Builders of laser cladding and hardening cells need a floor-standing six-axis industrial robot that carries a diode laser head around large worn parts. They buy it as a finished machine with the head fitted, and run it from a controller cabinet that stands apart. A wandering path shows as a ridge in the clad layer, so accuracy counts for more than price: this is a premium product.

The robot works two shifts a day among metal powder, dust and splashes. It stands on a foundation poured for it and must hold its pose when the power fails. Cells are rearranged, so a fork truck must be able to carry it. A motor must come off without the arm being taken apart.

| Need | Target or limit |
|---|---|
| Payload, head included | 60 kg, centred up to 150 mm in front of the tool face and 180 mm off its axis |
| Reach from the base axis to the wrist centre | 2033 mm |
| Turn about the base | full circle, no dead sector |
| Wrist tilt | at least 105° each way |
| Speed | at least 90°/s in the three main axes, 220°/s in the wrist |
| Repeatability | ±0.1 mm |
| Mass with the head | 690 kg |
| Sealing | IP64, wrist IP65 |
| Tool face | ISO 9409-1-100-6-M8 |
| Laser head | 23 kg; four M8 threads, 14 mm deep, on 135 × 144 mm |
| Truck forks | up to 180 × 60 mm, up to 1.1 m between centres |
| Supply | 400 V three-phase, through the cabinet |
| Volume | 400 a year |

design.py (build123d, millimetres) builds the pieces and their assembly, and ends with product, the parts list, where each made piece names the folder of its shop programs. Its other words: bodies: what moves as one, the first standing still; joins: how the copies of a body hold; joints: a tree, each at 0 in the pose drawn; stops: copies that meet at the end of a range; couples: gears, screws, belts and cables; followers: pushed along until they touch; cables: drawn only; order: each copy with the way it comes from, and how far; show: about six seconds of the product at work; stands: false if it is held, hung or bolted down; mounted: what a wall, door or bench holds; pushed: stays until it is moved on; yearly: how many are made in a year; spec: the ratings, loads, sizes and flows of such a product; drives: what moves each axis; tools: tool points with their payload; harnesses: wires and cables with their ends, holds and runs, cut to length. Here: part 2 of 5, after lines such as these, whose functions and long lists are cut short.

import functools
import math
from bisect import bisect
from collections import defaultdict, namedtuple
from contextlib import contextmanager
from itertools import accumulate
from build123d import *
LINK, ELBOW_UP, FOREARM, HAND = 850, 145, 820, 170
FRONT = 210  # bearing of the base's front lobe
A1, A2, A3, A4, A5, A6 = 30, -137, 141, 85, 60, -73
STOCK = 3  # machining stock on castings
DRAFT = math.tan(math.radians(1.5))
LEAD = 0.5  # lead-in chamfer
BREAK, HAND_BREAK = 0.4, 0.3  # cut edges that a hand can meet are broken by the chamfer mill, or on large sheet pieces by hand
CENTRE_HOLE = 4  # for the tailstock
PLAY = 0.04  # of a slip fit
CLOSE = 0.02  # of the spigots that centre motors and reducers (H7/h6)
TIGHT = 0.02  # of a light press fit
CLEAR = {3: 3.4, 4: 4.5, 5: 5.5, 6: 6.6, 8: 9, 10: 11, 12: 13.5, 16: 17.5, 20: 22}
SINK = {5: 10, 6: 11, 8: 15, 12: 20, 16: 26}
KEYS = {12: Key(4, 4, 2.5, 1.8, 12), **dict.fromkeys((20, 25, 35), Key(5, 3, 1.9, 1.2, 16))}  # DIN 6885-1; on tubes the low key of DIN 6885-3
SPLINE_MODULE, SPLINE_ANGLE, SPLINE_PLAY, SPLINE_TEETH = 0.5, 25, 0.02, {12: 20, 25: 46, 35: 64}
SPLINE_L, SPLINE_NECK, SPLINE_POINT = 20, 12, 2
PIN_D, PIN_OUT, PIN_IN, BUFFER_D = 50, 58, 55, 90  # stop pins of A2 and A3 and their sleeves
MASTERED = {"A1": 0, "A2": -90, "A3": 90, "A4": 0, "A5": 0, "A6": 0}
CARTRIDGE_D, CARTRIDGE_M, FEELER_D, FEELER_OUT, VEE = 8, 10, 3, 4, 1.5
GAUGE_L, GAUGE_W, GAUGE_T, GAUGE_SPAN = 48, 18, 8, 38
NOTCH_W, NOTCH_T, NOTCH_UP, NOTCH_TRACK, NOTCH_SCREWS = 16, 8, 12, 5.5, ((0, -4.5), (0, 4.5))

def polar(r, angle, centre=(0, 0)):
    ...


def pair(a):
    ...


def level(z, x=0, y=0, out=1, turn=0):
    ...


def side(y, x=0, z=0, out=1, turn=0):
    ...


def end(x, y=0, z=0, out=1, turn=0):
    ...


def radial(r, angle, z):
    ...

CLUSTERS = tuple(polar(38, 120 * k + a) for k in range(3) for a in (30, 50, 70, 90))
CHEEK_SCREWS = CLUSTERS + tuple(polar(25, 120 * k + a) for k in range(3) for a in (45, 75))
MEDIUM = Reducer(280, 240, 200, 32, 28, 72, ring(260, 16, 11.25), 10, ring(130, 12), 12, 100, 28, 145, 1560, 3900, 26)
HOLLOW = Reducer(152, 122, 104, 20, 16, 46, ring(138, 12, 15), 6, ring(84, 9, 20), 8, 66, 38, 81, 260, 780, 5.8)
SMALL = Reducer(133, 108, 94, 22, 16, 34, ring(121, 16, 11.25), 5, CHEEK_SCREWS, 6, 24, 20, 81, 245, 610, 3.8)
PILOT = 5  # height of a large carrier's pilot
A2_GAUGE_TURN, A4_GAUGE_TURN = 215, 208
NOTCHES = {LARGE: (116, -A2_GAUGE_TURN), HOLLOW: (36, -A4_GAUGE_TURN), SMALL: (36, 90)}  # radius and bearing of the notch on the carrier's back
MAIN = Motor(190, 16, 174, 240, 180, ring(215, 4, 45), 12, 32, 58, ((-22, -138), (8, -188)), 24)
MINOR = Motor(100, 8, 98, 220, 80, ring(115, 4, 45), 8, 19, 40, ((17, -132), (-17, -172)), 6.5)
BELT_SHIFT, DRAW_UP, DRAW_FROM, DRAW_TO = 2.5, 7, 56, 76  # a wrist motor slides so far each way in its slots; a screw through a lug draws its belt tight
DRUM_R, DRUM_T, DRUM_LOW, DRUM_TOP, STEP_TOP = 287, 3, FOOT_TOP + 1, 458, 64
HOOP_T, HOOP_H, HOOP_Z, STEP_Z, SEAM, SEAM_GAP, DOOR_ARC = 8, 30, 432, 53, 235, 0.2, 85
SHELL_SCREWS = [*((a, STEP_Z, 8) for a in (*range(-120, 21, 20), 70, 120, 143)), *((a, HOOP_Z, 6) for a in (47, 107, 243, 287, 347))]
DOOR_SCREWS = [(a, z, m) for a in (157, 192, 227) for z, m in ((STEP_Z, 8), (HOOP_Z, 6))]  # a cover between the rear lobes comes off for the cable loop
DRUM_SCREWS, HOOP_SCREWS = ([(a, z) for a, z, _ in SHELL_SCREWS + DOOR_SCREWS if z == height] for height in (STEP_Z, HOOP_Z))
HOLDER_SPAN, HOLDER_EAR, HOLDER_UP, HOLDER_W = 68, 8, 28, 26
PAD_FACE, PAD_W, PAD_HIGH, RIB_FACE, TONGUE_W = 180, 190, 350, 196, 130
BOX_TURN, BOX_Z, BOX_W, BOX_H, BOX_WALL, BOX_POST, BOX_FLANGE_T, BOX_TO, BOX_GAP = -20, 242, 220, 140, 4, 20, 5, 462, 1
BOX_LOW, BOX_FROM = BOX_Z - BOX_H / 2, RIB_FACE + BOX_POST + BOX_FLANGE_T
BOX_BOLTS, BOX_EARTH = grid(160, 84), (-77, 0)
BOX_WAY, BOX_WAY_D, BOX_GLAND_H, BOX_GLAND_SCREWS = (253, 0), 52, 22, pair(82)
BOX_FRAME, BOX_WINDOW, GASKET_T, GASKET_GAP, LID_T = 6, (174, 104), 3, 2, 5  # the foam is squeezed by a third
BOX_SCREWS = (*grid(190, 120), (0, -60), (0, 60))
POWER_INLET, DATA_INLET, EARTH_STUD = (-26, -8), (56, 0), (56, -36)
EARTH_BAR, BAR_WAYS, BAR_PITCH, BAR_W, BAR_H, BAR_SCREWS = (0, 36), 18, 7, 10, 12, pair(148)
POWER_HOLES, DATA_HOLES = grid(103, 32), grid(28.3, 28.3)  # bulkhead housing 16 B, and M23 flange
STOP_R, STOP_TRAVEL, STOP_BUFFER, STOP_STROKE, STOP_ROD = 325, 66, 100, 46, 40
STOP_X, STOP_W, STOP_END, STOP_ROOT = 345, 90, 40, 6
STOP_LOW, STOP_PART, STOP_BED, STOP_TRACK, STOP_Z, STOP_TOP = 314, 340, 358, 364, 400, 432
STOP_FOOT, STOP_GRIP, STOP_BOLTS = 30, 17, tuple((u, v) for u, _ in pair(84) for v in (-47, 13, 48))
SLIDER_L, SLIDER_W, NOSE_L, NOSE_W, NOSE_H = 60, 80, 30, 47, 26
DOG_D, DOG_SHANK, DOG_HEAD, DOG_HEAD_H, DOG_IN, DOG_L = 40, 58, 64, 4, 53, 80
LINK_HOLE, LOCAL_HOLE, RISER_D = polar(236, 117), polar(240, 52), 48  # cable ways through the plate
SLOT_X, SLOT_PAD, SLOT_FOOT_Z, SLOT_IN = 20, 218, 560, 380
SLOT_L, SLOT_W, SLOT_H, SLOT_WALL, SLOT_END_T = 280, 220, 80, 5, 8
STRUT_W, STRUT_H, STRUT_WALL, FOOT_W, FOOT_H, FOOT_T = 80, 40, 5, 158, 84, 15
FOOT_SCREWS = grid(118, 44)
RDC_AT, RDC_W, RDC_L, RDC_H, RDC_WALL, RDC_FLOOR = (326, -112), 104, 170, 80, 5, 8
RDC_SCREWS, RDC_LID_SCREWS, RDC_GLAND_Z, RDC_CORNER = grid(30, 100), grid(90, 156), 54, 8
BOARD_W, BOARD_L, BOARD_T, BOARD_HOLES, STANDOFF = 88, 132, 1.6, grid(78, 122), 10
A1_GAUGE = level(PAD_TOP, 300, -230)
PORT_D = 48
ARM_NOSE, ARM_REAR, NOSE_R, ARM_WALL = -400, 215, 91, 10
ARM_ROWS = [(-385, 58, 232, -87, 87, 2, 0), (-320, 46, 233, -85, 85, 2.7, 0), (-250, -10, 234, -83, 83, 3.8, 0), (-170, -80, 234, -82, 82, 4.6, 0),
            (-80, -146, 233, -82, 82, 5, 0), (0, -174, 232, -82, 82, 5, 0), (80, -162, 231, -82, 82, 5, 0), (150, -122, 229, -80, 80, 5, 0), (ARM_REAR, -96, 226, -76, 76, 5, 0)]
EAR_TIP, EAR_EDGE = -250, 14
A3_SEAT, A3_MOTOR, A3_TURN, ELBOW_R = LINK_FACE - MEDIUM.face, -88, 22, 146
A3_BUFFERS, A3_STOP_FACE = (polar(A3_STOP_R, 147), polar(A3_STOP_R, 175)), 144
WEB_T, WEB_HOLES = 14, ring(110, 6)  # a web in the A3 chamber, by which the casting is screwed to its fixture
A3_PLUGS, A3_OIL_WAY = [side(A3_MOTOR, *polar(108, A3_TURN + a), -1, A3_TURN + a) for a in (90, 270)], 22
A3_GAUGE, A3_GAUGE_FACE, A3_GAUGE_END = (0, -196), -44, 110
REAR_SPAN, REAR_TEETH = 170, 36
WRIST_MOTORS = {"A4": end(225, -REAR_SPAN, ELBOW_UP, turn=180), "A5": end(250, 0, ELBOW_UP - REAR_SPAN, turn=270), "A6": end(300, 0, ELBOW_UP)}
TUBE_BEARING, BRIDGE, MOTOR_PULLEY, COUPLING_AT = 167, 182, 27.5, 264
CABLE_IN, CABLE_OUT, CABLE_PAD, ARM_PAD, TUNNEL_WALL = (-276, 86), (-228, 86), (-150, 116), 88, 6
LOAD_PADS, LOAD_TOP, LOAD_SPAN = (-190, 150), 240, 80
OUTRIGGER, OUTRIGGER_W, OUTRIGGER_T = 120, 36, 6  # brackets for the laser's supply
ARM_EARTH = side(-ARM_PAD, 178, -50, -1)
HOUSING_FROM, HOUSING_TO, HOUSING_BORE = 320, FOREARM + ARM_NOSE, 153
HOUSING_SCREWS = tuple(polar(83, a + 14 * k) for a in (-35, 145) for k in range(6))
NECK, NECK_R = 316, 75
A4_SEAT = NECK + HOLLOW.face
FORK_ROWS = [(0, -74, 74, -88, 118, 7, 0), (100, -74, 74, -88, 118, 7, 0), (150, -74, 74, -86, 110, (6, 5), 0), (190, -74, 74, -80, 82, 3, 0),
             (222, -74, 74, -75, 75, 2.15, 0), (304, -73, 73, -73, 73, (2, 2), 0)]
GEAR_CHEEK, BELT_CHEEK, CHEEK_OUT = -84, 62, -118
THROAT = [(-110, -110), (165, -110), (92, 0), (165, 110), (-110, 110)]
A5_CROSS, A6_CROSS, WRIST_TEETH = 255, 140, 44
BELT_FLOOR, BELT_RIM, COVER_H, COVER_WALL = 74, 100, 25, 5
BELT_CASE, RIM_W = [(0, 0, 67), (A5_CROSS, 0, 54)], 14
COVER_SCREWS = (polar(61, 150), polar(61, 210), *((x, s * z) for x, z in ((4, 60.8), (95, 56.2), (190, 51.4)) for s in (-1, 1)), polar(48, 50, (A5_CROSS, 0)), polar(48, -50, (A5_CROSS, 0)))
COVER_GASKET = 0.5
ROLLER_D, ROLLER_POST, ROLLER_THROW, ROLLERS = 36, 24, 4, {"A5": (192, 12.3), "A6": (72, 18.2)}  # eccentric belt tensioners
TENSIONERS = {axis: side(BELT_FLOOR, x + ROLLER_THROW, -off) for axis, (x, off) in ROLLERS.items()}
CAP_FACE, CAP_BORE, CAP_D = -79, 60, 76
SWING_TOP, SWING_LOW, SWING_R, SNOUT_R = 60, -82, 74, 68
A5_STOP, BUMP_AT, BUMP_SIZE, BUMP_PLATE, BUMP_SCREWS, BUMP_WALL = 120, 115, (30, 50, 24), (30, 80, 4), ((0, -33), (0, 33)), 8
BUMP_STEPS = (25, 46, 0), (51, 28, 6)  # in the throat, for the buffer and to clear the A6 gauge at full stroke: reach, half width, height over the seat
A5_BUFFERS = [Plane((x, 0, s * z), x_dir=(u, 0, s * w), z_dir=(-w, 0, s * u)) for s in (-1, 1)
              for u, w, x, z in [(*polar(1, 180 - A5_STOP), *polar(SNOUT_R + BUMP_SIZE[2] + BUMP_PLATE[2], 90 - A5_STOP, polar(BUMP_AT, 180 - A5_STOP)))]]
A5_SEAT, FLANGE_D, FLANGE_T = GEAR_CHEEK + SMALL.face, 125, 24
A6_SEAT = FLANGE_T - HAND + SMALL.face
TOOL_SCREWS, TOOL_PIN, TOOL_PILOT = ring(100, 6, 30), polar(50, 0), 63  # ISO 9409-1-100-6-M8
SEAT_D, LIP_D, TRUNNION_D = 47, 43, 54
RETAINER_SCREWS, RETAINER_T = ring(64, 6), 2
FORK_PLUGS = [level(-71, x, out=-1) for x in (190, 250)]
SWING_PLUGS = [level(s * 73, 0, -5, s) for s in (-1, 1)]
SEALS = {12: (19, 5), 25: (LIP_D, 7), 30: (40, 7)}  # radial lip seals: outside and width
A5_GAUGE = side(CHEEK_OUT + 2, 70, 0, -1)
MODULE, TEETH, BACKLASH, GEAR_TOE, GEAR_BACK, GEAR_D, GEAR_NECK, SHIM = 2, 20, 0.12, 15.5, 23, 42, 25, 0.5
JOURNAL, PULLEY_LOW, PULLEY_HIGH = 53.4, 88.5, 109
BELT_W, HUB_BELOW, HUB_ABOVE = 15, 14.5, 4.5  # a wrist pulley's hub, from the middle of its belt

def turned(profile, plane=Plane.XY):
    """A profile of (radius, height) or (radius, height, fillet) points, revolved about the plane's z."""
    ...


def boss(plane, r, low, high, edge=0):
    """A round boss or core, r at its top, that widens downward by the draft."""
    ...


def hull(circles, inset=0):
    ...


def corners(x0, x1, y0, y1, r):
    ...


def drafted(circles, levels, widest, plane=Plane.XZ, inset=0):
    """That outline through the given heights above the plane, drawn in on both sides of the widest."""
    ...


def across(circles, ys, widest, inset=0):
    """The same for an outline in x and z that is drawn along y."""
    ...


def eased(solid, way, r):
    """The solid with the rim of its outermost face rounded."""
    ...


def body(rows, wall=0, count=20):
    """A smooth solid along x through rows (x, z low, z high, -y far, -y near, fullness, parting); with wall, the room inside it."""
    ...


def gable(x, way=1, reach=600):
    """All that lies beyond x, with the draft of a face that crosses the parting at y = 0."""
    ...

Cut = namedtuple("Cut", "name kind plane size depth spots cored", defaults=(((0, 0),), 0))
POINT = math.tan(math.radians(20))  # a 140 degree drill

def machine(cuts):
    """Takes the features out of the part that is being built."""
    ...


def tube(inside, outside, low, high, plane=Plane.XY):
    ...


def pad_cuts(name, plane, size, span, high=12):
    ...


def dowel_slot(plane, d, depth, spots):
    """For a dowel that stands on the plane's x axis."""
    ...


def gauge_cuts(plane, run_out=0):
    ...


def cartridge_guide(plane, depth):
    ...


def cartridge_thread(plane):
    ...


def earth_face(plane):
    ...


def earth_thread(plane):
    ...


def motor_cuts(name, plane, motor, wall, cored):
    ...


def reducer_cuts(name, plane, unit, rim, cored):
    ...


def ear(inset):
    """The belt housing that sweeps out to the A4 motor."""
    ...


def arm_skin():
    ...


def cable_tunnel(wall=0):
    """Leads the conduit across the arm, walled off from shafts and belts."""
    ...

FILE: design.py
@functools.cache
def arm_rooms():
    """The A3 gear chamber with the ways to its plugs, the hollow for shafts and belts round it, and the cable tunnel."""
    bore, spigot = MEDIUM.body / 2 - STOCK, MAIN.spigot / 2 - STOCK
    chamber = turned([(0, -140), (spigot - 3, -140), (spigot + 1, 0, 4), (30, 0), (30, WEB_T), (spigot + 1, WEB_T, 4), (spigot - 1, A3_SEAT - 30), (bore, A3_SEAT - 30), (bore - 2, 170), (0, 170)], side(0))
    oil_ways = [turned([(0, -30), (10, -30), (7, 6, 5), (0, 6)], Plane(port.location * end(0, 0, -A3_OIL_WAY).location)) for port in A3_PLUGS]
    with BuildPart() as hollow:
        add(body([(-366, *ARM_ROWS[0][1:]), *ARM_ROWS[1:-1], (ARM_REAR - 14, -100, *ARM_ROWS[-1][2:])], ARM_WALL, 24))
        add(ear(ARM_WALL).cut(Solid.make_box(100, 400, 400, Plane((212, -400, 0)))))
        add(turned([(0, -100), (122, -100), (122, -54), (100, -44), (100, 56), (142, 66), (142, 100), (0, 100)], side(0)), mode=Mode.SUBTRACT)
        add(cable_tunnel(TUNNEL_WALL), mode=Mode.SUBTRACT)
        with Locations((BRIDGE - 11, 0, ELBOW_UP + 46)):  # bridge for the outer shaft's bearing
            Box(22, 170, 170, mode=Mode.SUBTRACT)
        add([Solid.extrude(Face(end(186) * hull([(0, ELBOW_UP - REAR_SPAN, r), (0, ELBOW_UP, r)])), (deep, 0, 0)) for r, deep in ((44, 22), (34, 50))])  # belt ways
        add(tube(0, 120, -60, 50, end(ARM_NOSE, 0, ELBOW_UP, turn=90)))
        add([tube(0, MINOR.spigot - 2 * STOCK, 190, 350, end(0, 0, z, turn=90)) for z in (ELBOW_UP, ELBOW_UP - REAR_SPAN)])
        add(tube(0, MINOR.spigot - 1, 200, 286, end(0, 0, ELBOW_UP, turn=90)))
        add([boss(port, PORT_D / 2 - STOCK - 1.5, -50, 40) for port in BELT_PORTS])
    prints = [across([(CABLE_OUT[0] + u, CABLE_OUT[1] + u / 5, 27) for u in (-18, 18)], (-130, -55), -55), boss(ARM_INLET, RISER_D / 2 - STOCK - 1.5, -50, 40)]
    return chamber.fuse(*oil_ways), hollow.part, cable_tunnel().fuse(*prints)


ARM_INLET, ARM_HOLDER, ARM_GAUGE = side(ARM_PAD, *CABLE_IN, turn=90), side(-ARM_PAD, *CABLE_PAD, -1, 115), side(A3_GAUGE_FACE, *A3_GAUGE, -1)
BELT_PORTS = side(EAR_TIP + 2, 172, ELBOW_UP, -1), side(78, 212, 60)  # to guide each belt onto its pulley and to measure its tension
DRAW_SEATS = {axis: Plane(WRIST_MOTORS[axis].location * end(DRAW_TO, 0, DRAW_UP).location) for axis in ("A4", "A5")}
ARM_JIG = [Cut("clamping holes", "drill", side(0, out=-1), 7, WEB_T + 2, WEB_HOLES)]
ARM_LAST = [earth_thread(ARM_EARTH), Cut("cartridge way", "drill", ARM_GAUGE, CARTRIDGE_D + 1, 84), cartridge_guide(side(A3_GAUGE_END, *A3_GAUGE), 72),
            *[Cut("draw screw hole", "drill", seat, CLEAR[6], DRAW_TO - DRAW_FROM + 2) for seat in DRAW_SEATS.values()], *[Cut("oil port", "tap", port, 14, 17) for port in A3_PLUGS]]
ARM_FRONT = end(ARM_NOSE, 0, ELBOW_UP, -1)
ARM_CUTS = [
    *reducer_cuts("A3", side(A3_SEAT), MEDIUM, 2 * ELBOW_R + 6, 168),
    Cut("A3 buffer faces", "face", side(A3_STOP_FACE), 136, STOCK + 1, [(x, -z) for x, z in A3_BUFFERS]),
    Cut("A3 stop pin sockets", "seat", side(A3_STOP_FACE), PIN_D, PIN_IN, [(x, -z) for x, z in A3_BUFFERS]),
    Cut("conduit flange face", "face", ARM_INLET, 94, STOCK + 1),
    Cut("cable way", "bore", ARM_INLET, RISER_D, 40, cored=38),
    Cut("conduit flange threads", "tap", ARM_INLET, 6, 14, pair(HOLDER_SPAN)),
    Cut("A3 motor face", "face", side(A3_MOTOR, out=-1), 256, STOCK + 1, cored=166),
    *motor_cuts("A3", side(A3_MOTOR, out=-1, turn=A3_TURN), MAIN, 8, 168),
    *pad_cuts("conduit holder", ARM_HOLDER, (104, 34), HOLDER_SPAN, STOCK + 1),
    *[c for port, wall in zip(BELT_PORTS, (12, 46)) for c in (Cut("inspection hole face", "face", port, 62, STOCK + 1, cored=38), Cut("inspection hole", "bore", port, PORT_D, wall, cored=38))],
    *gauge_cuts(ARM_GAUGE, run_out=14),
    earth_face(ARM_EARTH),
    Cut("spigot end", "face", ARM_FRONT.offset(PILOT), 2 * NOSE_R + 6, STOCK + 3, cored=116),
    Cut("wrist face and spigot", "collar", ARM_FRONT, (HOUSING_BORE - PLAY, HOUSING_BORE + 44), PILOT + 1),
    Cut("wrist threads", "tap", ARM_FRONT, 6, 15, HOUSING_SCREWS),
    Cut("A4 motor face", "flat", WRIST_MOTORS["A4"], (100 + DRAW_FROM, 204), 22, ((DRAW_FROM / 2 - 50, 0),)),
    Cut("A5 motor face", "flat", WRIST_MOTORS["A5"], (2 * DRAW_FROM, 150), STOCK + 2),
    Cut("A6 motor face", "flat", WRIST_MOTORS["A6"], (140, 140), STOCK + 2),
    *[c for name, wall, cored in (("A4", 16, 0), ("A5", 15, 72), ("A6", 10, 72)) for c in motor_cuts(name, WRIST_MOTORS[name], MINOR, wall, cored)],
    Cut("shaft way", "bore", end(BRIDGE, 0, ELBOW_UP), 50, 23),
    Cut("outer shaft bearing seat", "seat", end(BRIDGE, 0, ELBOW_UP), 55 + PLAY, BRIDGE - TUBE_BEARING, cored=50),
    *[c for x in LOAD_PADS for c in (Cut("load pad", "flat", level(LOAD_TOP, x), (44, 120), 11), Cut("load threads", "tap", level(LOAD_TOP, x, turn=90), 8, 16, pair(LOAD_SPAN)))],
]


def make_arm():
    with BuildPart() as arm:
        add(arm_skin())
        for room in arm_rooms():
            add(room, mode=Mode.SUBTRACT)
        machine(ARM_JIG + ARM_CUTS + ARM_LAST)
    return arm.part


@functools.cache
def fork_skin():
    """A round neck that flows into two cheeks, with the belt case along one of them."""
    with BuildPart() as fork:
        add(body(FORK_ROWS))
        tip = fork.faces().sort_by(Axis.X)[0].split(Plane.XY, Keep.TOP)
        revolve(tip, Axis((0, 0, 0), (0, -1, 0)), 180)
        add(turned([(0, -22), (68, -22), (NECK_R, -15), (NECK_R, 10), (0, 10)], end(NECK, turn=90)).cut(gable(NECK + STOCK + 1)))
        add(across(BELT_CASE, (1, BELT_RIM + STOCK), 1, -BELT_RIM * DRAFT))
        add(across(BELT_CASE, (BELT_FLOOR + 2, BELT_RIM + 10), BELT_RIM + 10, RIM_W - 2), mode=Mode.SUBTRACT)
        add(boss(side(CAP_FACE, A5_CROSS, 0, -1), CAP_D / 2 + 4, -70, STOCK))
    return fork.part


@functools.cache
def fork_rooms():
    """The throat between the cheeks, and the gear chamber in the neck."""
    with BuildPart() as throat:
        with BuildSketch(Plane.XZ.offset(-BELT_CHEEK)) as plan:
            Polygon(*THROAT, align=None)
            fillet(plan.vertices().sort_by_distance((*THROAT[2], 0))[0], 30)
        extrude(amount=BELT_CHEEK - GEAR_CHEEK + 2)
        for s in (-1, 1):  # the belt cheek is bevelled where the snout passes it
            add(Solid.extrude(Face(Wire.make_polygon([(-100, BELT_CHEEK + y, s * z) for y, z in ((-5, 49), (15, 85), (-5, 85))])), (218, 0, 0)))
        add([Solid.extrude(Face(seat.offset(high) * hull(corners(-reach, 40, -half, half, 4))), seat.z_dir * (40 - high)) for seat in A5_BUFFERS for reach, half, high in BUMP_STEPS])
        add(boss(side(GEAR_CHEEK), 46, -5, 2), mode=Mode.SUBTRACT)
    with BuildPart() as chamber:
        add(turned([(0, 114), (20, 114), (58, 141, 10), (58, 284, 10), (26, 284), (26, NECK + 45), (0, NECK + 46)], end(0, turn=90)))
        split(bisect_by=Plane.XZ.offset(-45))
        for seat in A5_BUFFERS:  # the wall behind each step, and bosses that keep its threads blind
            behind = Plane(seat.location * side(70, out=-1).location)
            for reach, _, high in BUMP_STEPS:
                add(Solid.extrude(Face(behind * hull(corners(-reach - BUMP_WALL, 60, high - BUMP_WALL, 40, BUMP_WALL))), behind.z_dir * 140), mode=Mode.SUBTRACT)
            add([boss(Plane(seat.location * level(0, *spot, -1).location), 10, 0, 23, 4) for spot in BUMP_SCREWS], mode=Mode.SUBTRACT)
        add(boss(side(CAP_FACE, A5_CROSS, 0, -1), CAP_BORE / 2 - STOCK - 2, -60, 40))
    return throat.part, chamber.part


FORK_JIG = [*[Cut("A5 buffer threads", "tap", plane, 6, 14, BUMP_SCREWS) for plane in A5_BUFFERS], *[Cut("tensioner thread", "tap", plane, 6, 14) for plane in TENSIONERS.values()],
            cartridge_guide(A5_GAUGE, 32), cartridge_thread(A5_GAUGE)]
FORK_CUTS = [
    Cut("A4 carrier face", "face", end(NECK), 2 * NECK_R + 6, STOCK + 3, cored=48),
    Cut("sleeve collar seat", "seat", end(NECK), HOLLOW.pilot, 4, cored=50),
    Cut("sleeve seat", "seat", end(NECK - 4), 58, 30, cored=50),
    Cut("A4 carrier threads", "tap", end(NECK), 8, 16, HOLLOW.out_holes),
    Cut("belt case rim", "flat", side(BELT_RIM, 121), (390, 146), STOCK + 1),
    Cut("cover threads", "tap", side(BELT_RIM), 5, 12, COVER_SCREWS),
    Cut("trunnion recess", "face", side(BELT_FLOOR), 106, 3),
    Cut("support bearing seat", "seat", side(BELT_FLOOR), 100, 14),
    *[c for x in (A5_CROSS, A6_CROSS) for c in (
        Cut("retainer face", "face", side(BELT_FLOOR, x), 76, 3),
        Cut("gear way", "bore", side(BELT_FLOOR, x), LIP_D, 56),
        Cut("cross shaft bearing seat", "seat", side(BELT_FLOOR, x), SEAT_D, BELT_FLOOR - JOURNAL, cored=LIP_D),
        Cut("retainer threads", "tap", side(BELT_FLOOR, x), 4, 10, RETAINER_SCREWS))],
    *[Cut("tensioner pad", "face", at, ROLLER_POST + 2 * ROLLER_THROW + 2, 3) for at in TENSIONERS.values()],
    Cut("cap face", "face", side(CAP_FACE, A5_CROSS, 0, -1), CAP_D + 12, STOCK + 1, cored=48),
    Cut("cap seat", "seat", side(CAP_FACE, A5_CROSS, 0, -1), CAP_BORE, 12, cored=48),
    Cut("cheek recess", "face", side(CHEEK_OUT + 4, out=-1), 104, 6),
    Cut("A5 carrier screw seats", "sink", side(GEAR_CHEEK - 20, out=-1), SINK[6], 11, CHEEK_SCREWS),
    Cut("A5 carrier screws", "drill", side(GEAR_CHEEK - 20, out=-1), CLEAR[6], 24, CHEEK_SCREWS),
    Cut("centring plug hole", "ream", side(CHEEK_OUT + 4, out=-1), SMALL.pilot, 35),
    Cut("cartridge seat", "sink", A5_GAUGE, 20, 3),
    *[c for at in FORK_PLUGS for c in (Cut("oil plug seat", "sink", at, 22, 4), Cut("oil port", "tap", at, 14, 18))],
    Cut("A5 carrier face", "flat", level(47, 0, GEAR_CHEEK + 11, -1), (120, 22), 96),
]


def make_wrist_fork():
    with BuildPart() as fork:
        add(fork_skin())
        for room in fork_rooms():
            add(room, mode=Mode.SUBTRACT)
        machine(FORK_CUTS + FORK_JIG)
    return fork.part


SWING_GAUGES = [level(s * 62.5, A6_SEAT + SMALL.spigot + NOTCH_TRACK, out=s, turn=90) for s in (-1, 1)]


@functools.cache
def swing_skin():
    """A drum about A5 with a snout along A6."""
    with BuildPart() as swing:
        add(turned([(0, SWING_LOW - STOCK), (SWING_R - 1, SWING_LOW - STOCK), (SWING_R + 1.5, 0), (SWING_R - 2, 30, 40), (58, SWING_TOP - 2, 6), (46, SWING_TOP - 2), (45, SWING_TOP + STOCK), (0, SWING_TOP + STOCK)], side(0)))
        add(turned([(0, 20), (54, 20), (56, 72, 10), (SNOUT_R, 98, 6), (SNOUT_R, 10 - A6_SEAT), (0, 10 - A6_SEAT)], end(0, out=-1, turn=90)).cut(gable(A6_SEAT - STOCK - 1, -1)))
        add([turned([(0, -40), (24, -40), (24, STOCK), (0, STOCK + 1)], at) for at in SWING_GAUGES])
    return swing.part


@functools.cache
def swing_rooms():
    with BuildPart() as hollow:
        add(turned([(0, -125), (62, -125), (64, A5_SEAT - STOCK), (51, A5_SEAT - STOCK), (51, -30), (24, -30), (24, 0), (22, 100), (0, 100)], side(0)))
        add(turned([(0, 0), (19, 0), (19, 92), (51, 92), (51, 160), (0, 162)], end(0, out=-1, turn=90)))
    return (hollow.part,)


SWING_CUTS = [
    Cut("drum rim", "face", side(SWING_LOW, out=-1), 2 * SWING_R + 4, STOCK + 1, cored=122),
    Cut("A5 flange recess", "bore", side(SWING_LOW, out=-1), SMALL.od + 1, A5_SEAT - SWING_LOW, cored=100),
    *reducer_cuts("A5", side(A5_SEAT, out=-1), SMALL, 0, 44)[1:],
    Cut("trunnion face", "face", side(SWING_TOP), 96, STOCK + 1, cored=42),
    Cut("trunnion seat", "seat", side(SWING_TOP), TRUNNION_D, 14, cored=42),
    Cut("trunnion threads", "tap", side(SWING_TOP), 4, 11, RETAINER_SCREWS),
    *reducer_cuts("A6", end(A6_SEAT, out=-1), SMALL, 2 * SNOUT_R + 6, 36),
    Cut("retainer recess", "bore", end(A6_SEAT + SMALL.spigot + 1, out=-1), 76, -A6_SEAT - SMALL.spigot - 1 - BELT_FLOOR, cored=36),
    Cut("gear way", "bore", end(-BELT_FLOOR, out=-1), LIP_D, 64, cored=36),
    Cut("output gear bearing seat", "seat", end(-BELT_FLOOR, out=-1), SEAT_D, BELT_FLOOR - JOURNAL, cored=LIP_D),
    Cut("retainer threads", "tap", end(-BELT_FLOOR, out=-1), 4, 10, RETAINER_SCREWS),
    *[c for at in SWING_GAUGES for c in (*gauge_cuts(at), cartridge_guide(at, 26))],
    *[c for at in SWING_PLUGS for c in (Cut("oil plug seat", "sink", at, 22, 4), Cut("oil way", "drill", at, 10, 52), Cut("oil port", "tap", at, 14, 15))],
    Cut("A5 notch", "vee", side(SWING_LOW, A5_GAUGE.origin.X, 0, -1), 12, VEE),
]


def make_swing_body():
    with BuildPart() as swing:
        add(swing_skin())
        add(swing_rooms()[0], mode=Mode.SUBTRACT)
        machine(SWING_CUTS)
    return swing.part


@functools.cache
def cover_skin():
    """The belt cover stands on z = 0, its rim."""
    return eased(drafted(BELT_CASE, (-STOCK, COVER_H), -STOCK, Plane.XY), (0, 0, 1), 9)


def cover_rooms():
    return (eased(drafted(BELT_CASE, (-20, -STOCK, COVER_H - COVER_WALL), -STOCK, Plane.XY, RIM_W), (0, 0, 1), 4),)


COVER_CUTS = [
    Cut("joint face", "flat", level(0, 121, out=-1), (392, 148), STOCK + 1),
    Cut("shaft relief", "sink", level(COVER_H - COVER_WALL + 2, out=-1), 24, 4),
    Cut("screw holes", "drill", level(0, out=-1), CLEAR[5], 18, COVER_SCREWS),
    Cut("screw seats", "sink", level(16), 13, 10, COVER_SCREWS),
]


def make_belt_cover():
    with BuildPart() as cover:
        add(cover_skin())
        add(cover_rooms()[0], mode=Mode.SUBTRACT)
        machine(COVER_CUTS)
    return cover.part


def make_belt_cover_gasket():
    with BuildPart() as gasket:
        extrude(Face(hull(BELT_CASE), [hull(BELT_CASE, RIM_W - 1)]), amount=COVER_GASKET, dir=(0, 0, 1))
        with Locations(*COVER_SCREWS):
            Hole(CLEAR[5] / 2)
    return gasket.part


# ================================================================ Drum, junction box and A1 stop
def rolled(r, thickness, low, high, seam, arc):
    with BuildPart() as band:
        with BuildSketch(Plane.XZ.rotated((0, 0, seam + SEAM_GAP / 2))):
            with Locations((r, low)):
                Rectangle(thickness, high - low, align=Align.MIN)
        revolve(revolution_arc=arc - SEAM_GAP)
    return band.part


WINDOW, WINDOW_LOW, WINDOW_TOP, DRUM_PLAY = math.degrees(math.asin((BOX_W / 2 + BOX_GAP) / DRUM_R)), BOX_LOW - 4, STOP_BED + 2, 1.5
# A1 is mastered on a bracket of its own, across the drum from the stop; its top screw passes the hoop
A1_NOTCH_R, A1_NOTCH_TOP, A1_NOTCH_T = math.hypot(A1_GAUGE.origin.X, A1_GAUGE.origin.Y), 435, 20
A1_NOTCH_TURN = math.degrees(math.atan2(A1_GAUGE.origin.Y, A1_GAUGE.origin.X)) + A1 - MASTERED["A1"] - FRONT
A1_NOTCH_SCREWS = [(A1_NOTCH_TURN, z, 8) for z in (426, 380, 334)]


def drum_shell(seam, arc, holes, window=False):
    with BuildPart() as shell:
        add(rolled(DRUM_R, DRUM_T, DRUM_LOW, DRUM_TOP, seam, arc))
        if window:  # for stop bracket and junction box
            with BuildSketch(Plane.XZ.rotated((0, 0, BOX_TURN - WINDOW))):
                with Locations((DRUM_R, WINDOW_LOW)):
                    Rectangle(20, WINDOW_TOP - WINDOW_LOW, align=(Align.CENTER, Align.MIN))
            revolve(revolution_arc=2 * WINDOW, mode=Mode.SUBTRACT)
        chamfer([edge for face in shell.faces().filter_by(GeomType.CYLINDER) for edge in face.edges()], HAND_BREAK)
        for a, z, m in holes:
            with Locations(radial(DRUM_R + DRUM_T, a, z).location):
                Hole((m + DRUM_PLAY) / 2, 2 * DRUM_T)
    return shell.part


def make_drum():
    return drum_shell(SEAM, 360 - DOOR_ARC, SHELL_SCREWS + A1_NOTCH_SCREWS, window=True)


def make_drum_cover():
    return drum_shell(SEAM - DOOR_ARC, DOOR_ARC, DOOR_SCREWS)


HOOP_R = DRUM_R - HOOP_T - 0.1
HOOP_CUTS = [*[Cut("drum thread", "tap", radial(DRUM_R, a, z), 6, HOOP_T + 3) for a, z in HOOP_SCREWS], Cut("notch bracket screw", "drill", radial(DRUM_R, *A1_NOTCH_SCREWS[0][:2]), CLEAR[8], HOOP_T + 1)]


def make_drum_hoop():
    with BuildPart() as hoop:
        add(rolled(HOOP_R, HOOP_T, HOOP_Z - HOOP_H / 2, HOOP_Z + HOOP_H / 2, SEAM, 360))
        machine(HOOP_CUTS)
    return hoop.part


A1_NOTCH_CUTS = [*[Cut("thread", "tap", end(DRUM_R + DRUM_T, z, A1_NOTCH_T / 2, -1), m, 17) for _, z, m in A1_NOTCH_SCREWS],
                 Cut("A1 notch", "vee", side(A1_NOTCH_TOP, A1_NOTCH_R, A1_NOTCH_T / 2), 32, VEE)]


def notch_bracket_blank():
    """Lies flat, with the radius along x and the height along y; the notch runs across a raised land."""
    back, low, top = DRUM_R + DRUM_T, A1_NOTCH_SCREWS[-1][1] - 12, A1_NOTCH_TOP
    with BuildPart() as blank:
        with BuildSketch():
            Polygon((back, low), (back + 25, low), (back + 25, top - 60), (A1_NOTCH_R + 10, top - 14), (A1_NOTCH_R + 10, top), (A1_NOTCH_R - 10, top), (A1_NOTCH_R - 13, top - 3),
                    (back + 30, top - 3), (back + 27, top), (back, top), align=None)
        extrude(amount=A1_NOTCH_T)
    return blank.part

def make_notch_bracket():
    with BuildPart() as bracket:
        add(notch_bracket_blank())
        machine(A1_NOTCH_CUTS)
    return bracket.part


def box_tube(plane, w, h, wall, length):
    with BuildPart() as piece:
        with BuildSketch(plane):
            RectangleRounded(w, h, 2 * wall)
            RectangleRounded(w - 2 * wall, h - 2 * wall, wall, mode=Mode.SUBTRACT)
        extrude(amount=length)
    return piece.part


BOX_FLOOR = level(BOX_LOW, *BOX_WAY, -1, 90)
BOX_CUTS = [Cut("cable way", "seat", BOX_FLOOR, BOX_WAY_D, BOX_WALL + 1), Cut("gland screws", "drill", BOX_FLOOR, CLEAR[6], BOX_WALL + 1, BOX_GLAND_SCREWS)]


def make_junction_box():
    with BuildPart() as box:
        add(box_tube(end(BOX_FROM, 0, BOX_Z), BOX_W, BOX_H, BOX_WALL, BOX_TO - BOX_FROM))
        machine(BOX_CUTS)
    return box.part


def plate(w, h, corner, thickness, holes, d, window=None):
    with BuildPart() as piece:
        with BuildSketch():
            RectangleRounded(w, h, corner)
            with Locations(*holes):
                Circle(d / 2, mode=Mode.SUBTRACT)
            if window:
                RectangleRounded(*window, 8, mode=Mode.SUBTRACT)
        extrude(amount=thickness)
    return piece.part


BOX_FLANGE_CUTS = [earth_thread(level(BOX_FLANGE_T, *BOX_EARTH))]


def box_flange_blank():
    return plate(BOX_W, BOX_H, 2 * BOX_WALL, BOX_FLANGE_T, BOX_BOLTS, CLEAR[8])


def make_box_flange():
    """Its back and the ribs are left bare, so that the four steel posts bond the box to the base frame."""
    with BuildPart() as flange:
        add(box_flange_blank())
        machine(BOX_FLANGE_CUTS)
    return flange.part


def make_box_frame():
    return plate(BOX_W, BOX_H, 2 * BOX_WALL, BOX_FRAME, BOX_SCREWS, 4, BOX_WINDOW)


def make_box_gasket():
    return plate(BOX_W, BOX_H, 2 * BOX_WALL, GASKET_T, BOX_SCREWS, 5, BOX_WINDOW)


POWER_SCREWS = tuple((POWER_INLET[0] + u, POWER_INLET[1] + v) for u, v in POWER_HOLES)
DATA_SCREWS = tuple((DATA_INLET[0] + u, DATA_INLET[1] + v) for u, v in DATA_HOLES)
EARTH_BAR_SCREWS = tuple((EARTH_BAR[0] + u, EARTH_BAR[1] + v) for u, v in BAR_SCREWS)


def make_connector_plate():
    with BuildPart() as lid:
        add(plate(BOX_W, BOX_H, 2 * BOX_WALL, LID_T, BOX_SCREWS, CLEAR[4]))
        with BuildSketch():
            with Locations(POWER_INLET):
                RectangleRounded(86, 35, 3)
            with Locations(DATA_INLET):
                Circle(12)
            with Locations(EARTH_STUD):
                Circle(4)
            with Locations(*POWER_SCREWS, *DATA_SCREWS, *EARTH_BAR_SCREWS):
                Circle(2)
        extrude(amount=LID_T, mode=Mode.SUBTRACT)
    return lid.part


STOP_INSIDE = SLIDER_L + 2 * STOP_TRAVEL + 2 * STOP_BUFFER
STOP_L = STOP_INSIDE + 2 * STOP_END
TRACK_L, TONGUE_L = SLIDER_L + 2 * (STOP_TRAVEL + STOP_STROKE), STOP_BED - BOX_LOW
STOP_BACK = end(PAD_FACE, 0, BOX_LOW + TONGUE_L / 2, -1)
STOP_CUTS = [Cut("back of the foot", "flat", STOP_BACK, (TONGUE_W + 40, TONGUE_L + 24), 3 * STOCK),
             Cut("flanks of the foot", "flat", STOP_BACK.offset(PAD_FACE - RIB_FACE - 2), (24, TONGUE_L + 24), RIB_FACE - PAD_FACE + 2, pair(TONGUE_W - PLAY + 24)),
             Cut("screw holes", "drill", end(PAD_FACE, 0, BOX_Z, -1, 180), CLEAR[16], STOP_GRIP + 2, STOP_BOLTS),
             Cut("screw seats", "sink", end(PAD_FACE + STOP_GRIP, 0, BOX_Z), SINK[16], STOP_FOOT - STOP_GRIP + 5, STOP_BOLTS),
             Cut("slider track", "flat", level(STOP_TRACK, STOP_X), (STOP_W + 20, TRACK_L + 10), STOCK + 1),
             *[cut for s in (-1, 1) for post in [side(s * STOP_L / 2, STOP_X, STOP_Z, s)] for cut in (Cut("circlip face", "face", post, 58, 2 * STOCK), Cut("rod hole", "seat", post, STOP_ROD, STOP_END + 1))]]


@functools.cache
def stop_bracket_skin():
    """A foot, an arm that passes freely through the drum, and a bed with a post at each end."""
    near, far = STOP_X - STOP_W / 2, STOP_X + STOP_W / 2
    with BuildPart() as bracket:
        add(eased(drafted(corners(near, far, -STOP_L / 2 - STOCK - 1, STOP_L / 2 + STOCK + 1, 10), (STOP_LOW, STOP_PART, STOP_TOP), STOP_PART, Plane.XY), (0, 0, 1), 4))
        with BuildSketch(end(near - 1)) as way:
            Polygon(*[(s * (STOP_INSIDE / 2 + h * DRAFT), STOP_BED + h) for s, h in ((-1, 0), (1, 0), (1, 90), (-1, 90))], align=None)
            fillet(way.vertices().group_by(Axis.Y)[0], STOP_ROOT)
        extrude(amount=STOP_W + 2, mode=Mode.SUBTRACT)
        add(drafted(corners(near + 4, far - 4, -TRACK_L / 2, TRACK_L / 2, 6), (STOP_PART, STOP_TRACK + STOCK), STOP_PART, Plane.XY))
        half = [(PAD_FACE + 18, TONGUE_W / 2 - 9), (DRUM_R - 25, BOX_W / 2 - 12), (near + 20, BOX_W / 2 - 12)]
        add(eased(drafted([(x, -s * y, 10) for s in (1, -1) for x, y in half[::s]], (STOP_LOW, STOP_PART, STOP_BED), STOP_PART, Plane.XY), (0, 0, 1), 6))
        foot = corners(PAD_FACE - STOCK / 2, PAD_FACE + STOP_FOOT, -TONGUE_W / 2 - STOCK, TONGUE_W / 2 + STOCK, 4)
        add(eased(drafted(foot, (BOX_LOW, STOP_PART, STOP_BED), STOP_PART, Plane.XY, (BOX_LOW - STOP_PART) * DRAFT), (0, 0, 1), 4))
    return bracket.part


def make_stop_bracket():
    """63 kN give 155 MPa in the bed and 150 in the arm; the flanks of the foot hand the twist to the pedestal's ribs with 140 MPa, without help from friction."""
    with BuildPart() as bracket:
        add(stop_bracket_skin())
        machine(STOP_CUTS)
    return bracket.part


SLIDER_LOW, SLIDER_TOP = STOP_TRACK + 0.4 - STOP_Z, STOP_TOP - STOP_Z
SLIDER_CUTS = [Cut("rod hole", "seat", end(SLIDER_L / 2), STOP_ROD + 0.2, SLIDER_L + 1),
               Cut("beside the nose", "flat", level(SLIDER_TOP), (30, SLIDER_W + 30), NOSE_H + 1, pair(NOSE_L + 30)),
               Cut("way for the feeler", "flat", level(SLIDER_TOP, 0, SLIDER_W / 2 - NOSE_W - 25), (SLIDER_L, 50), NOSE_H + 1)]


def make_stop_slider():
    """Runs on its greased rod with the flat of its sole on the bracket; the column's pin meets its nose and pushes it to either buffer."""
    with BuildPart() as slider:
        with Locations((0, 0, SLIDER_LOW)):
            Box(SLIDER_L, SLIDER_W, SLIDER_TOP + NOSE_H - SLIDER_LOW, align=(Align.CENTER, Align.CENTER, Align.MIN))
        machine(SLIDER_CUTS)
    return slider.part


def make_stop_washer():
    return plate(STOP_W, 2 * (STOP_Z - STOP_TRACK - 1), 6, STOP_BUFFER, [(0, 0)], 0.985 * STOP_ROD)


def pin_profile(stock=0):
    r = (PIN_D - PLAY) / 2
    return [(0, -PIN_IN), (r - 1, -PIN_IN), (r + stock, 1 + stock - PIN_IN), (r + stock, PIN_OUT - 1 - stock), (r - 1, PIN_OUT), (0, PIN_OUT)]


def make_stop_pin():
    """A2's peak torque, its weight and a run-on at full speed together give about 150 kN, which bend it with 370 MPa."""
    return turned(pin_profile())


def dog_profile(stock=0):
    r = (DOG_SHANK + 2 * TIGHT) / 2
    return [(0, -DOG_L), (DOG_D / 2 - 1, -DOG_L), (DOG_D / 2, 1 - DOG_L), (DOG_D / 2, -DOG_IN - 3), (DOG_D / 2 + 3, -DOG_IN), (r - 1, -DOG_IN), (r + stock, 1 + stock - DOG_IN),
            (r + stock, -DOG_HEAD_H), (DOG_HEAD / 2, -DOG_HEAD_H), (DOG_HEAD / 2, -LEAD), (0, -LEAD)]


def make_a1_stop_pin():
    """Pressed in from above up to its head, which the resolver box covers. 63 kN bend it with 170 MPa, and press on the edge of its 48 mm of grip with 140."""
    return turned(dog_profile())


# ================================================================ Fork slots and resolver box; a fork slot is built on its pad, z outward
STRUT_RISE = SLOT_IN - SLOT_PAD - FOOT_T


def make_fork_slot_foot():
    return plate(FOOT_W, FOOT_H, 8, FOOT_T, FOOT_SCREWS, CLEAR[12])


def make_fork_slot_strut():
    """Lies along x, mitred at 45 degrees at both ends."""
    length = STRUT_RISE * math.sqrt(2)
    with BuildPart() as strut:
        add(box_tube(end(-STRUT_H), STRUT_H, STRUT_W, STRUT_WALL, length + 2 * STRUT_H))
        split(bisect_by=Plane((0, 0, 0), z_dir=(1, -1, 0)))
        split(bisect_by=Plane((length, 0, 0), z_dir=(-1, 1, 0)))
    return strut.part


def make_fork_slot():
    return box_tube(end(-SLOT_L / 2), SLOT_H, SLOT_W, SLOT_WALL, SLOT_L)


def make_fork_slot_end():
    """Stops the fork tips short of the cable conduit."""
    with BuildPart() as piece:
        with BuildSketch():
            RectangleRounded(SLOT_H, SLOT_W, 2 * SLOT_WALL)
        extrude(amount=SLOT_END_T)
    return piece.part


RDC_GLAND = side(RDC_L / 2, 0, RDC_GLAND_Z)
RDC_CUTS = [
    Cut("board room", "flat", level(RDC_FLOOR), (RDC_W - 2 * RDC_WALL, RDC_L - 26), RDC_H - RDC_FLOOR + 1),
    Cut("lid threads", "tap", level(RDC_H), 4, 12, RDC_LID_SCREWS),
    Cut("screw holes", "drill", level(0, out=-1), CLEAR[6], RDC_FLOOR + 1, RDC_SCREWS),
    Cut("standoff threads", "tap", level(0, out=-1), 3, RDC_FLOOR + 1.5, BOARD_HOLES),
    Cut("M32x1.5 gland thread", "tap", RDC_GLAND, 32, 17),
]


def make_resolver_box():
    with BuildPart() as box:
        with BuildSketch():
            RectangleRounded(RDC_W, RDC_L, RDC_CORNER)
        extrude(amount=RDC_H)
        machine(RDC_CUTS)
    return box.part


def make_resolver_box_gasket():
    return plate(RDC_W, RDC_L, RDC_CORNER, GASKET_T, RDC_LID_SCREWS, 5, RDC_CUTS[0].size)


def make_resolver_box_lid():
    return plate(RDC_W, RDC_L, RDC_CORNER, LID_T, RDC_LID_SCREWS, CLEAR[4])


def make_resolver_board():
    return plate(BOARD_W, BOARD_L, 4, BOARD_T, BOARD_HOLES, 3.2)


GAUGE_CUTS = [Cut("screw holes", "drill", level(GAUGE_T), CLEAR[4], GAUGE_T + 1, pair(GAUGE_SPAN)), cartridge_thread(level(GAUGE_T))]


def make_gauge_block():
    """Holds a cartridge down; the reamed hole under it locates the cartridge's barrel."""
    with BuildPart() as block:
        with BuildSketch():
            SlotOverall(GAUGE_L, GAUGE_W)
        extrude(amount=GAUGE_T)
        machine(GAUGE_CUTS)
    return block.part


NOTCH_CUTS = [Cut("screw holes", "drill", level(NOTCH_T), CLEAR[3], NOTCH_T + 1, NOTCH_SCREWS), Cut("notch", "vee", end(NOTCH_UP, 0, NOTCH_T / 2, turn=90), 2 * NOTCH_T, VEE)]


def notch_seat(unit):
    r, turn = NOTCHES[unit]
    return level(-unit.spigot, *polar(r - NOTCH_UP, turn), -1, turn)


def make_notch_block():
    with BuildPart() as block:
        with Locations((NOTCH_UP, 0)):
            Box(NOTCH_W, NOTCH_W, NOTCH_T, align=(Align.MAX, Align.CENTER, Align.MIN))
        machine(NOTCH_CUTS)
    return block.part


OUTRIGGER_THREADS = tuple((OUTRIGGER + x, 0) for x, _ in pair(HOLDER_SPAN))


def make_supply_bracket():
    with BuildPart() as bracket:
        extrude(Face(hull([(x, 0, OUTRIGGER_W / 2) for x in (4 - LOAD_SPAN / 2, OUTRIGGER_THREADS[1][0] - 6)])), amount=OUTRIGGER_T, dir=(0, 0, 1))
        with Locations(*pair(LOAD_SPAN)):
            Hole(CLEAR[8] / 2)
        with Locations(*OUTRIGGER_THREADS):
            Hole(3)
    return bracket.part


# ================================================================ Drive shafts, along z
SHAFT_EDGE, SEAL_LEAD = 0.3, 2
# The A5 reducer's pulley runs on a bearing on the A6 idler, which takes its belt's pull and holds its shaft lengthwise: both wrist belts are set with the cover off.
END_BEARING, END_BEARING_W, IDLER_END = PULLEY_LOW + HUB_ABOVE + SHIM, 9, 105.5
# outside, bore, and the places of the splined front end, the rear end and the key; the inner shaft is splined at both ends
SHAFTS = {"A4": (35, 27, -460, 201, 191), "A5": (25, 15, -527, 236, 222.5), "A6": (12, 0, -505, 259, None), "A5 reducer": (12, 0, -48, IDLER_END + 14, IDLER_END + 7)}
SEAL_TRACK = 10, 25  # of the A5 reducer's shaft, under the lip seal of the A6 idler: induction-hardened and plunge-ground
GROOVE = {20: (19, 1.3), 25: (23.9, 1.3), 30: (28.6, 1.6), 35: (33, 1.6), 40: (37.5, 1.85)}  # DIN 471
MIDDLE_BEARING = 203
# Two thin ball bearings in the middle shaft steady the inner one. The shafts' first critical speeds are 6600 and over 5900 rpm, against 3310 and 4350 in use.
STEADY_D, STEADY_SEAT, STEADY_W, STEADY_IN = 18, 17.99, 4, 150  # 6701: the seat is M6, and the inner shaft, of ground h6 bar, is a push fit
# The inner shaft plugs into a spline sleeve at each end, and its front bearing holds it 1 mm off the A6 pinion's stem and off the motor: wrist and motor each come off alone.
MUFF_D, MUFF_L, MUFF_ON, MUFF_REAR = 16, 32, 15, 259.5
SHAFT_GROOVES = {"A4": [TUBE_BEARING - GROOVE[35][1]], "A5": [MIDDLE_BEARING - GROOVE[25][1], 232]}


def keyseat(d, z):
    return Cut("keyseat", "slot", Plane((d / 2 - KEYS[d].sunk, 0, z), x_dir=(0, 0, 1), z_dir=(1, 0, 0)), (KEYS[d].length, KEYS[d].w), KEYS[d].sunk + 0.5)


def spline_radii(d, socket=False):
    """The inner, pitch and outer radius of a shaft's teeth, or of the socket for them."""
    return [SPLINE_MODULE * (SPLINE_TEETH[d] / 2 + k) for k in ((-1, 0, 1.1) if socket else (-1.25, 0, 1))]


def spline_flanks(d, socket=False):
    """Three points on each flank, all the way round."""
    radii, teeth = spline_radii(d, socket), SPLINE_TEETH[d]

    def unwound(r):
        angle = math.acos(min(radii[1] * math.cos(math.radians(SPLINE_ANGLE)) / r, 1))
        return math.tan(angle) - angle

    half = (math.pi * SPLINE_MODULE / 2 - SPLINE_PLAY * (not socket)) / (2 * radii[1]) + unwound(radii[1])
    return [[polar(r, 360 * k / teeth + s * math.degrees(half - unwound(r))) for r in radii[::-s]] for k in range(teeth) for s in (-1, 1)]


def spline(d, low, high, socket=False):
    flanks = spline_flanks(d, socket)
    edges = [edge for flank, after in zip(flanks, flanks[1:] + flanks[:1]) for edge in (Edge.make_three_point_arc(*flank), Edge.make_line(flank[2], after[0]))]
    return Solid.extrude(Face(level(low) * Wire(edges)), (0, 0, high - low))


def socket_mouth_profile(d, z, way=1):
    """The lead-in of a splined socket that opens along `way` at z."""
    inner, _, outer = spline_radii(d, True)
    return [(outer + LEAD, z), (inner, z - way * (outer + LEAD - inner))]


def spline_socket(d, z, depth, way=1):
    lead = socket_mouth_profile(d, z, way)
    return [spline(d, *sorted((z, z - way * depth)), True), turned([(0, z), lead[0], (lead[1][0] - 1, lead[1][1] - way), (0, lead[1][1] - way)])]


def spline_end(d, z, way=1):
    """The blank of a pointed spline that begins at z, and the neck in which the hob runs out."""
    root, _, tip = spline_radii(d)
    return [(r, z + way * h) for r, h in ((root - 0.1, 0), (tip, SPLINE_POINT), (tip, SPLINE_L), (root - 0.1, SPLINE_L), (root - 0.1, SPLINE_L + SPLINE_NECK))]


def splined_tip(d, z, way=1, stock=0):
    """The same, with a cone behind the neck that leads a seal's lip up onto the shaft."""
    step = z + way * (SPLINE_L + SPLINE_NECK)
    return [*spline_end(d, z, way), (spline_radii(d)[2], step), (d / 2 + stock, step + way * SEAL_LEAD)]


def hob(d, low, high):
    """Takes the gaps of a spline out of the part that is being built."""
    root, _, tip = spline_radii(d)
    add([tube(2 * root - 0.4, 2 * tip + 1, low - 1, high + 1).cut(spline(d, low - 2, high + 2))], mode=Mode.SUBTRACT)


def shaft_ends(axis, stock=0):
    """The profiles of the front and the rear end, each from the face inward."""
    d, _, front, rear, key = SHAFTS[axis]
    return splined_tip(d, front, 1, stock), [(d / 2 - SHAFT_EDGE, rear), (d / 2 + stock, rear - SHAFT_EDGE - stock)] if key else splined_tip(d, rear, -1, stock)


def steady_seat(z, way):
    bore, seat = SHAFTS["A5"][1] / 2, STEADY_SEAT / 2
    return [(r, z + way * h) for r, h in ((seat + LEAD, 0), (seat, LEAD), (seat, STEADY_IN + 1), (bore, STEADY_IN + 1 + POINT * (seat - bore)))]


def drive_shaft(axis):
    d, bore, front, rear, key = SHAFTS[axis]
    nose, tail = shaft_ends(axis)
    inside = [*steady_seat(rear, -1), *steady_seat(front, 1)[::-1]] if axis == "A5" else [(bore / 2, rear), (bore / 2, front)]
    with BuildPart() as shaft:
        add(turned([*nose, *tail[::-1], *inside]))
        for z in SHAFT_GROOVES.get(axis, ()):
            add(tube(GROOVE[d][0], d + 1, z, z + GROOVE[d][1]), mode=Mode.SUBTRACT)
        if key:
            machine([keyseat(d, key)])
        else:
            hob(d, rear - SPLINE_L, rear)
        hob(d, front, front + SPLINE_L)
    return shaft.part


def make_spline_sleeve():
    with BuildPart() as sleeve:
        Cylinder(MUFF_D / 2, MUFF_L, align=(Align.CENTER, Align.CENTER, Align.MIN))
        chamfer(sleeve.edges().filter_by(GeomType.CIRCLE), LEAD)
        add([*spline_socket(12, MUFF_L, MUFF_L), spline_socket(12, 0, MUFF_L, -1)[1]], mode=Mode.SUBTRACT)
    return sleeve.part


def make_outer_shaft():
    return drive_shaft("A4")


def make_middle_shaft():
    return drive_shaft("A5")


def make_inner_shaft():
    return drive_shaft("A6")


def make_a5_reducer_shaft():
    front = SHAFTS["A5 reducer"][2]
    with BuildPart() as shaft:
        add(drive_shaft("A5 reducer"))
        add(turned([(0, front), (CENTRE_HOLE / 2, front), (0, front + CENTRE_HOLE / 2)]), mode=Mode.SUBTRACT)
    return shaft.part


# ================================================================ Turned wrist pieces, along z
HOUSING = [(HOLLOW.body / 2, HOUSING_FROM), (NOSE_R - 2, HOUSING_FROM), (NOSE_R, HOUSING_FROM + 2), (NOSE_R, 350), (NOSE_R - 1, 353), (NOSE_R - 1, 364), (NOSE_R, 367),
           (NOSE_R, HOUSING_TO - 1), (NOSE_R - 1, HOUSING_TO), (HOUSING_BORE / 2 + 1, HOUSING_TO), (HOUSING_BORE / 2, HOUSING_TO - 1),
           (HOUSING_BORE / 2, A4_SEAT - HOLLOW.flange), (HOLLOW.body / 2 + LEAD, A4_SEAT - HOLLOW.flange), (HOLLOW.body / 2, A4_SEAT - HOLLOW.flange - LEAD)]
HOUSING_GAUGE, HOUSING_HEADS = radial(NOSE_R - 3.5, A4_GAUGE_TURN, A4_SEAT + HOLLOW.spigot + NOTCH_TRACK), level(HOUSING_TO - 78, out=-1)
HOUSING_CUTS = [Cut("screw holes", "drill", level(HOUSING_TO), CLEAR[6], 50, HOUSING_SCREWS),
                Cut("screw seats", "sink", HOUSING_HEADS, SINK[6], 23, HOUSING_SCREWS), Cut("screw holes", "drill", HOUSING_HEADS, CLEAR[6], 31, HOUSING_SCREWS),
                Cut("A4 reducer threads", "tap", level(HOUSING_FROM, out=-1), 6, 29, HOLLOW.holes), *gauge_cuts(HOUSING_GAUGE), cartridge_guide(HOUSING_GAUGE, 13)]


def make_wrist_housing():
    with BuildPart() as housing:
        add(turned(HOUSING))
        machine(HOUSING_CUTS)
    return housing.part


A5_BEARING, A6_BEARING = A5_CROSS + 28, A6_CROSS + JOURNAL
CIRCLIP_GROOVE, SLEEVE_GROOVE = 49.5, (A6_BEARING - 1.85, A6_BEARING)  # DIN 472, 47
SLEEVE = [(24, 187), (27.5, 187), (28.5, 188), (28.5, 280), (29 - PLAY, 282), (29 - PLAY, NECK - 4), (33 - PLAY / 2, NECK - 4), (33 - PLAY / 2, NECK + 5.5), (32.5, NECK + 6),
          (24, NECK + 6), (SEAT_D / 2, NECK + 5.5), (SEAT_D / 2, A5_BEARING), (LIP_D / 2, A5_BEARING), (LIP_D / 2, A6_CROSS + BELT_FLOOR), (SEAT_D / 2, A6_CROSS + BELT_FLOOR), (SEAT_D / 2, 187.5)]
SLEEVE_CUTS = [Cut("window for the A5 gear", "bore", end(29, 0, A5_CROSS), 46, 18)]


def make_pinion_sleeve():
    """Carries both input pinions, and centres the fork on the A4 carrier, which clamps its collar."""
    with BuildPart() as sleeve:
        add(turned(SLEEVE))
        add(tube(0, CIRCLIP_GROOVE, *SLEEVE_GROOVE), mode=Mode.SUBTRACT)
        machine(SLEEVE_CUTS)
    return sleeve.part


REAR_SEAL, NECK_SEAL = 303, JOURNAL - SEALS[GEAR_NECK][1]
SEAL_SLEEVE = [(20 + LEAD, A5_BEARING + 13), (23, A5_BEARING + 13), ((SEAT_D - PLAY) / 2, A5_BEARING + 13 + LEAD), ((SEAT_D - PLAY) / 2, NECK + 6), (17, NECK + 6),
               (17, REAR_SEAL + 7), (20, REAR_SEAL + 7), (20, A5_BEARING + 13 + LEAD)]


def make_seal_sleeve():
    """Carries the A5 pinion's seal, and leads the thrust of its bearing into the A4 carrier."""
    return turned(SEAL_SLEEVE)


TRUNNION = [(LIP_D / 2, NECK_SEAL), (26.5, NECK_SEAL), ((TRUNNION_D - PLAY) / 2, NECK_SEAL + LEAD), ((TRUNNION_D - PLAY) / 2, SWING_TOP), (39.5, SWING_TOP), (40 + TIGHT / 2, SWING_TOP + LEAD), (40 + TIGHT / 2, BELT_CHEEK + 10),
            (42.5, BELT_CHEEK + 10), (42.5, BELT_FLOOR), (SEAT_D / 2 + LEAD, BELT_FLOOR), (SEAT_D / 2, BELT_FLOOR - LEAD), (SEAT_D / 2, JOURNAL), (LIP_D / 2, JOURNAL)]
TRUNNION_CUTS = [Cut("screw holes", "drill", level(BELT_FLOOR), CLEAR[4], 15, RETAINER_SCREWS)]


def make_trunnion():
    with BuildPart() as trunnion:
        add(turned(TRUNNION))
        machine(TRUNNION_CUTS)
    return trunnion.part


def make_trunnion_spacer():
    return tube(80.4, 86, 0, BELT_CHEEK - SWING_TOP)


def make_bearing_retainer():
    with BuildPart() as retainer:
        add(tube(LIP_D, 74, 0, RETAINER_T))
        with Locations(*RETAINER_SCREWS):
            Hole(CLEAR[4] / 2)
    return retainer.part


SPACER = [(10.1, BELT_FLOOR), (13, BELT_FLOOR), (13.5, BELT_FLOOR + LEAD), (13.5, PULLEY_HIGH - HUB_BELOW - LEAD), (13, PULLEY_HIGH - HUB_BELOW), (10.1, PULLEY_HIGH - HUB_BELOW)]
CAP_GRIP, PLUG_GRIP, PLUG_PRESS, PLUG_HEAD = 0.09, 0.03, 16, 30
GEAR_CAP = [(0, -8), (CAP_BORE / 2 - LEAD, -8), ((CAP_BORE + CAP_GRIP) / 2, -6.5), ((CAP_BORE + CAP_GRIP) / 2, 0), (CAP_D / 2, 0), (CAP_D / 2, 4), (CAP_D / 2 - 3, 7), (0, 7)]
CENTRING_PLUG = [(0, -5), (11.5, -5), ((SMALL.pilot - CLOSE) / 2, -4), ((SMALL.pilot - CLOSE) / 2, PLUG_PRESS), ((SMALL.pilot + PLUG_GRIP) / 2, PLUG_PRESS + 0.1), ((SMALL.pilot + PLUG_GRIP) / 2, PLUG_HEAD),
                 (14, PLUG_HEAD), (14, PLUG_HEAD + 2), (13, PLUG_HEAD + 3), (0, PLUG_HEAD + 3)]
PLUG_CUTS = [Cut("pulling thread", "tap", level(PLUG_HEAD + 3), 8, 16)]


def make_pulley_spacer():
    return turned(SPACER)


def make_gear_cap():
    return turned(GEAR_CAP)


def make_centring_plug():
    """A ground steel dowel, lightly pressed (H7/p6) over its last 14 mm; about 7 kN on its thread draw it."""
    with BuildPart() as plug:
        add(turned(CENTRING_PLUG))
        machine(PLUG_CUTS)
    return plug.part


FLANGE = [(0, -FLANGE_T), (SMALL.hub / 2, -FLANGE_T), (SMALL.hub / 2, -FLANGE_T - 2), (SMALL.hub / 2 + LEAD, -FLANGE_T - 2.5), (FLANGE_D / 2 - 1, -FLANGE_T - 2.5), (FLANGE_D / 2, -FLANGE_T - 1.5),
          (FLANGE_D / 2, -1), (FLANGE_D / 2 - 1, 0), (TOOL_PILOT / 2 + LEAD, 0), (TOOL_PILOT / 2, -LEAD), (TOOL_PILOT / 2, -6), (0, -6)]
FLANGE_CUTS = [Cut("carrier screw seats", "sink", level(-9), SINK[6], 10, CLUSTERS), Cut("carrier screws", "drill", level(-9), CLEAR[6], 16, CLUSTERS),
               Cut("tool threads", "tap", level(0), 8, 16, TOOL_SCREWS), Cut("tool pin hole", "ream", level(0), 8, 10, (TOOL_PIN,))]


def make_tool_flange():
    with BuildPart() as flange:
        add(turned(FLANGE))
        machine(FLANGE_CUTS)
    return flange.part


ADAPTER_SIZE, ADAPTER_AT, ADAPTER_T = (200, 170), -40, 20
HEAD_SCREWS = ((15, -72), (15, 72), (-120, -72), (-120, 72))
ADAPTER_CUTS = [dowel_slot(level(0, out=-1), 8, 8, (TOOL_PIN,)), Cut("screw holes", "drill", level(0, out=-1), CLEAR[8], ADAPTER_T + 1, TOOL_SCREWS + HEAD_SCREWS),
                Cut("screw seats", "sink", level(11.5), SINK[8], 9.5, TOOL_SCREWS)]


def make_head_adapter():
    with BuildPart() as adapter:
        with Locations((ADAPTER_AT, 0, ADAPTER_T / 2)):
            Box(*ADAPTER_SIZE, ADAPTER_T)
        add(tube(0, TOOL_PILOT - PLAY, -4, 0))
        machine(ADAPTER_CUTS)
    return adapter.part


# ================================================================ Mitre gears, apex at the origin
# They are drawn as lapped: each pair is lapped together after hardening and grinding, is marked, and stays a pair.
LAP_STOCK, MITRE_PAIRS = 0.01, (("A5 pinion", "A5 cross shaft"), ("A6 pinion", "A6 cross shaft"), ("A6 idler", "A6 output gear"))
CONE = MODULE * TEETH / math.sqrt(2)
TIP_ANGLE, ROOT_ANGLE = (math.pi / 4 + math.atan(k * MODULE / CONE) for k in (1, -1.25))
BASE_ANGLE = math.asin(math.sin(math.pi / 4) * math.cos(math.radians(20)))
GEAR_HEAD = [(GEAR_TOE * math.tan(TIP_ANGLE), GEAR_TOE), (GEAR_D / 2, GEAR_D / 2 / math.tan(TIP_ANGLE)), (GEAR_D / 2, MODULE * TEETH - GEAR_D / 2), (MODULE * TEETH - GEAR_BACK, GEAR_BACK)]
# journal; where its bearing begins, and the bearing or pulley ends; the way for a shaft that passes through; the shaft that it is splined to, inside or outside; its pulley; its stem
# The A6 pinion's stem runs in the seal of the A5 pinion and ends behind it, so that the wrist keeps its oil when it is taken off.
Gear = namedtuple("Gear", "journal low high length bore socket tail pulley stem", defaults=(0, 0, 0, 0, 0))
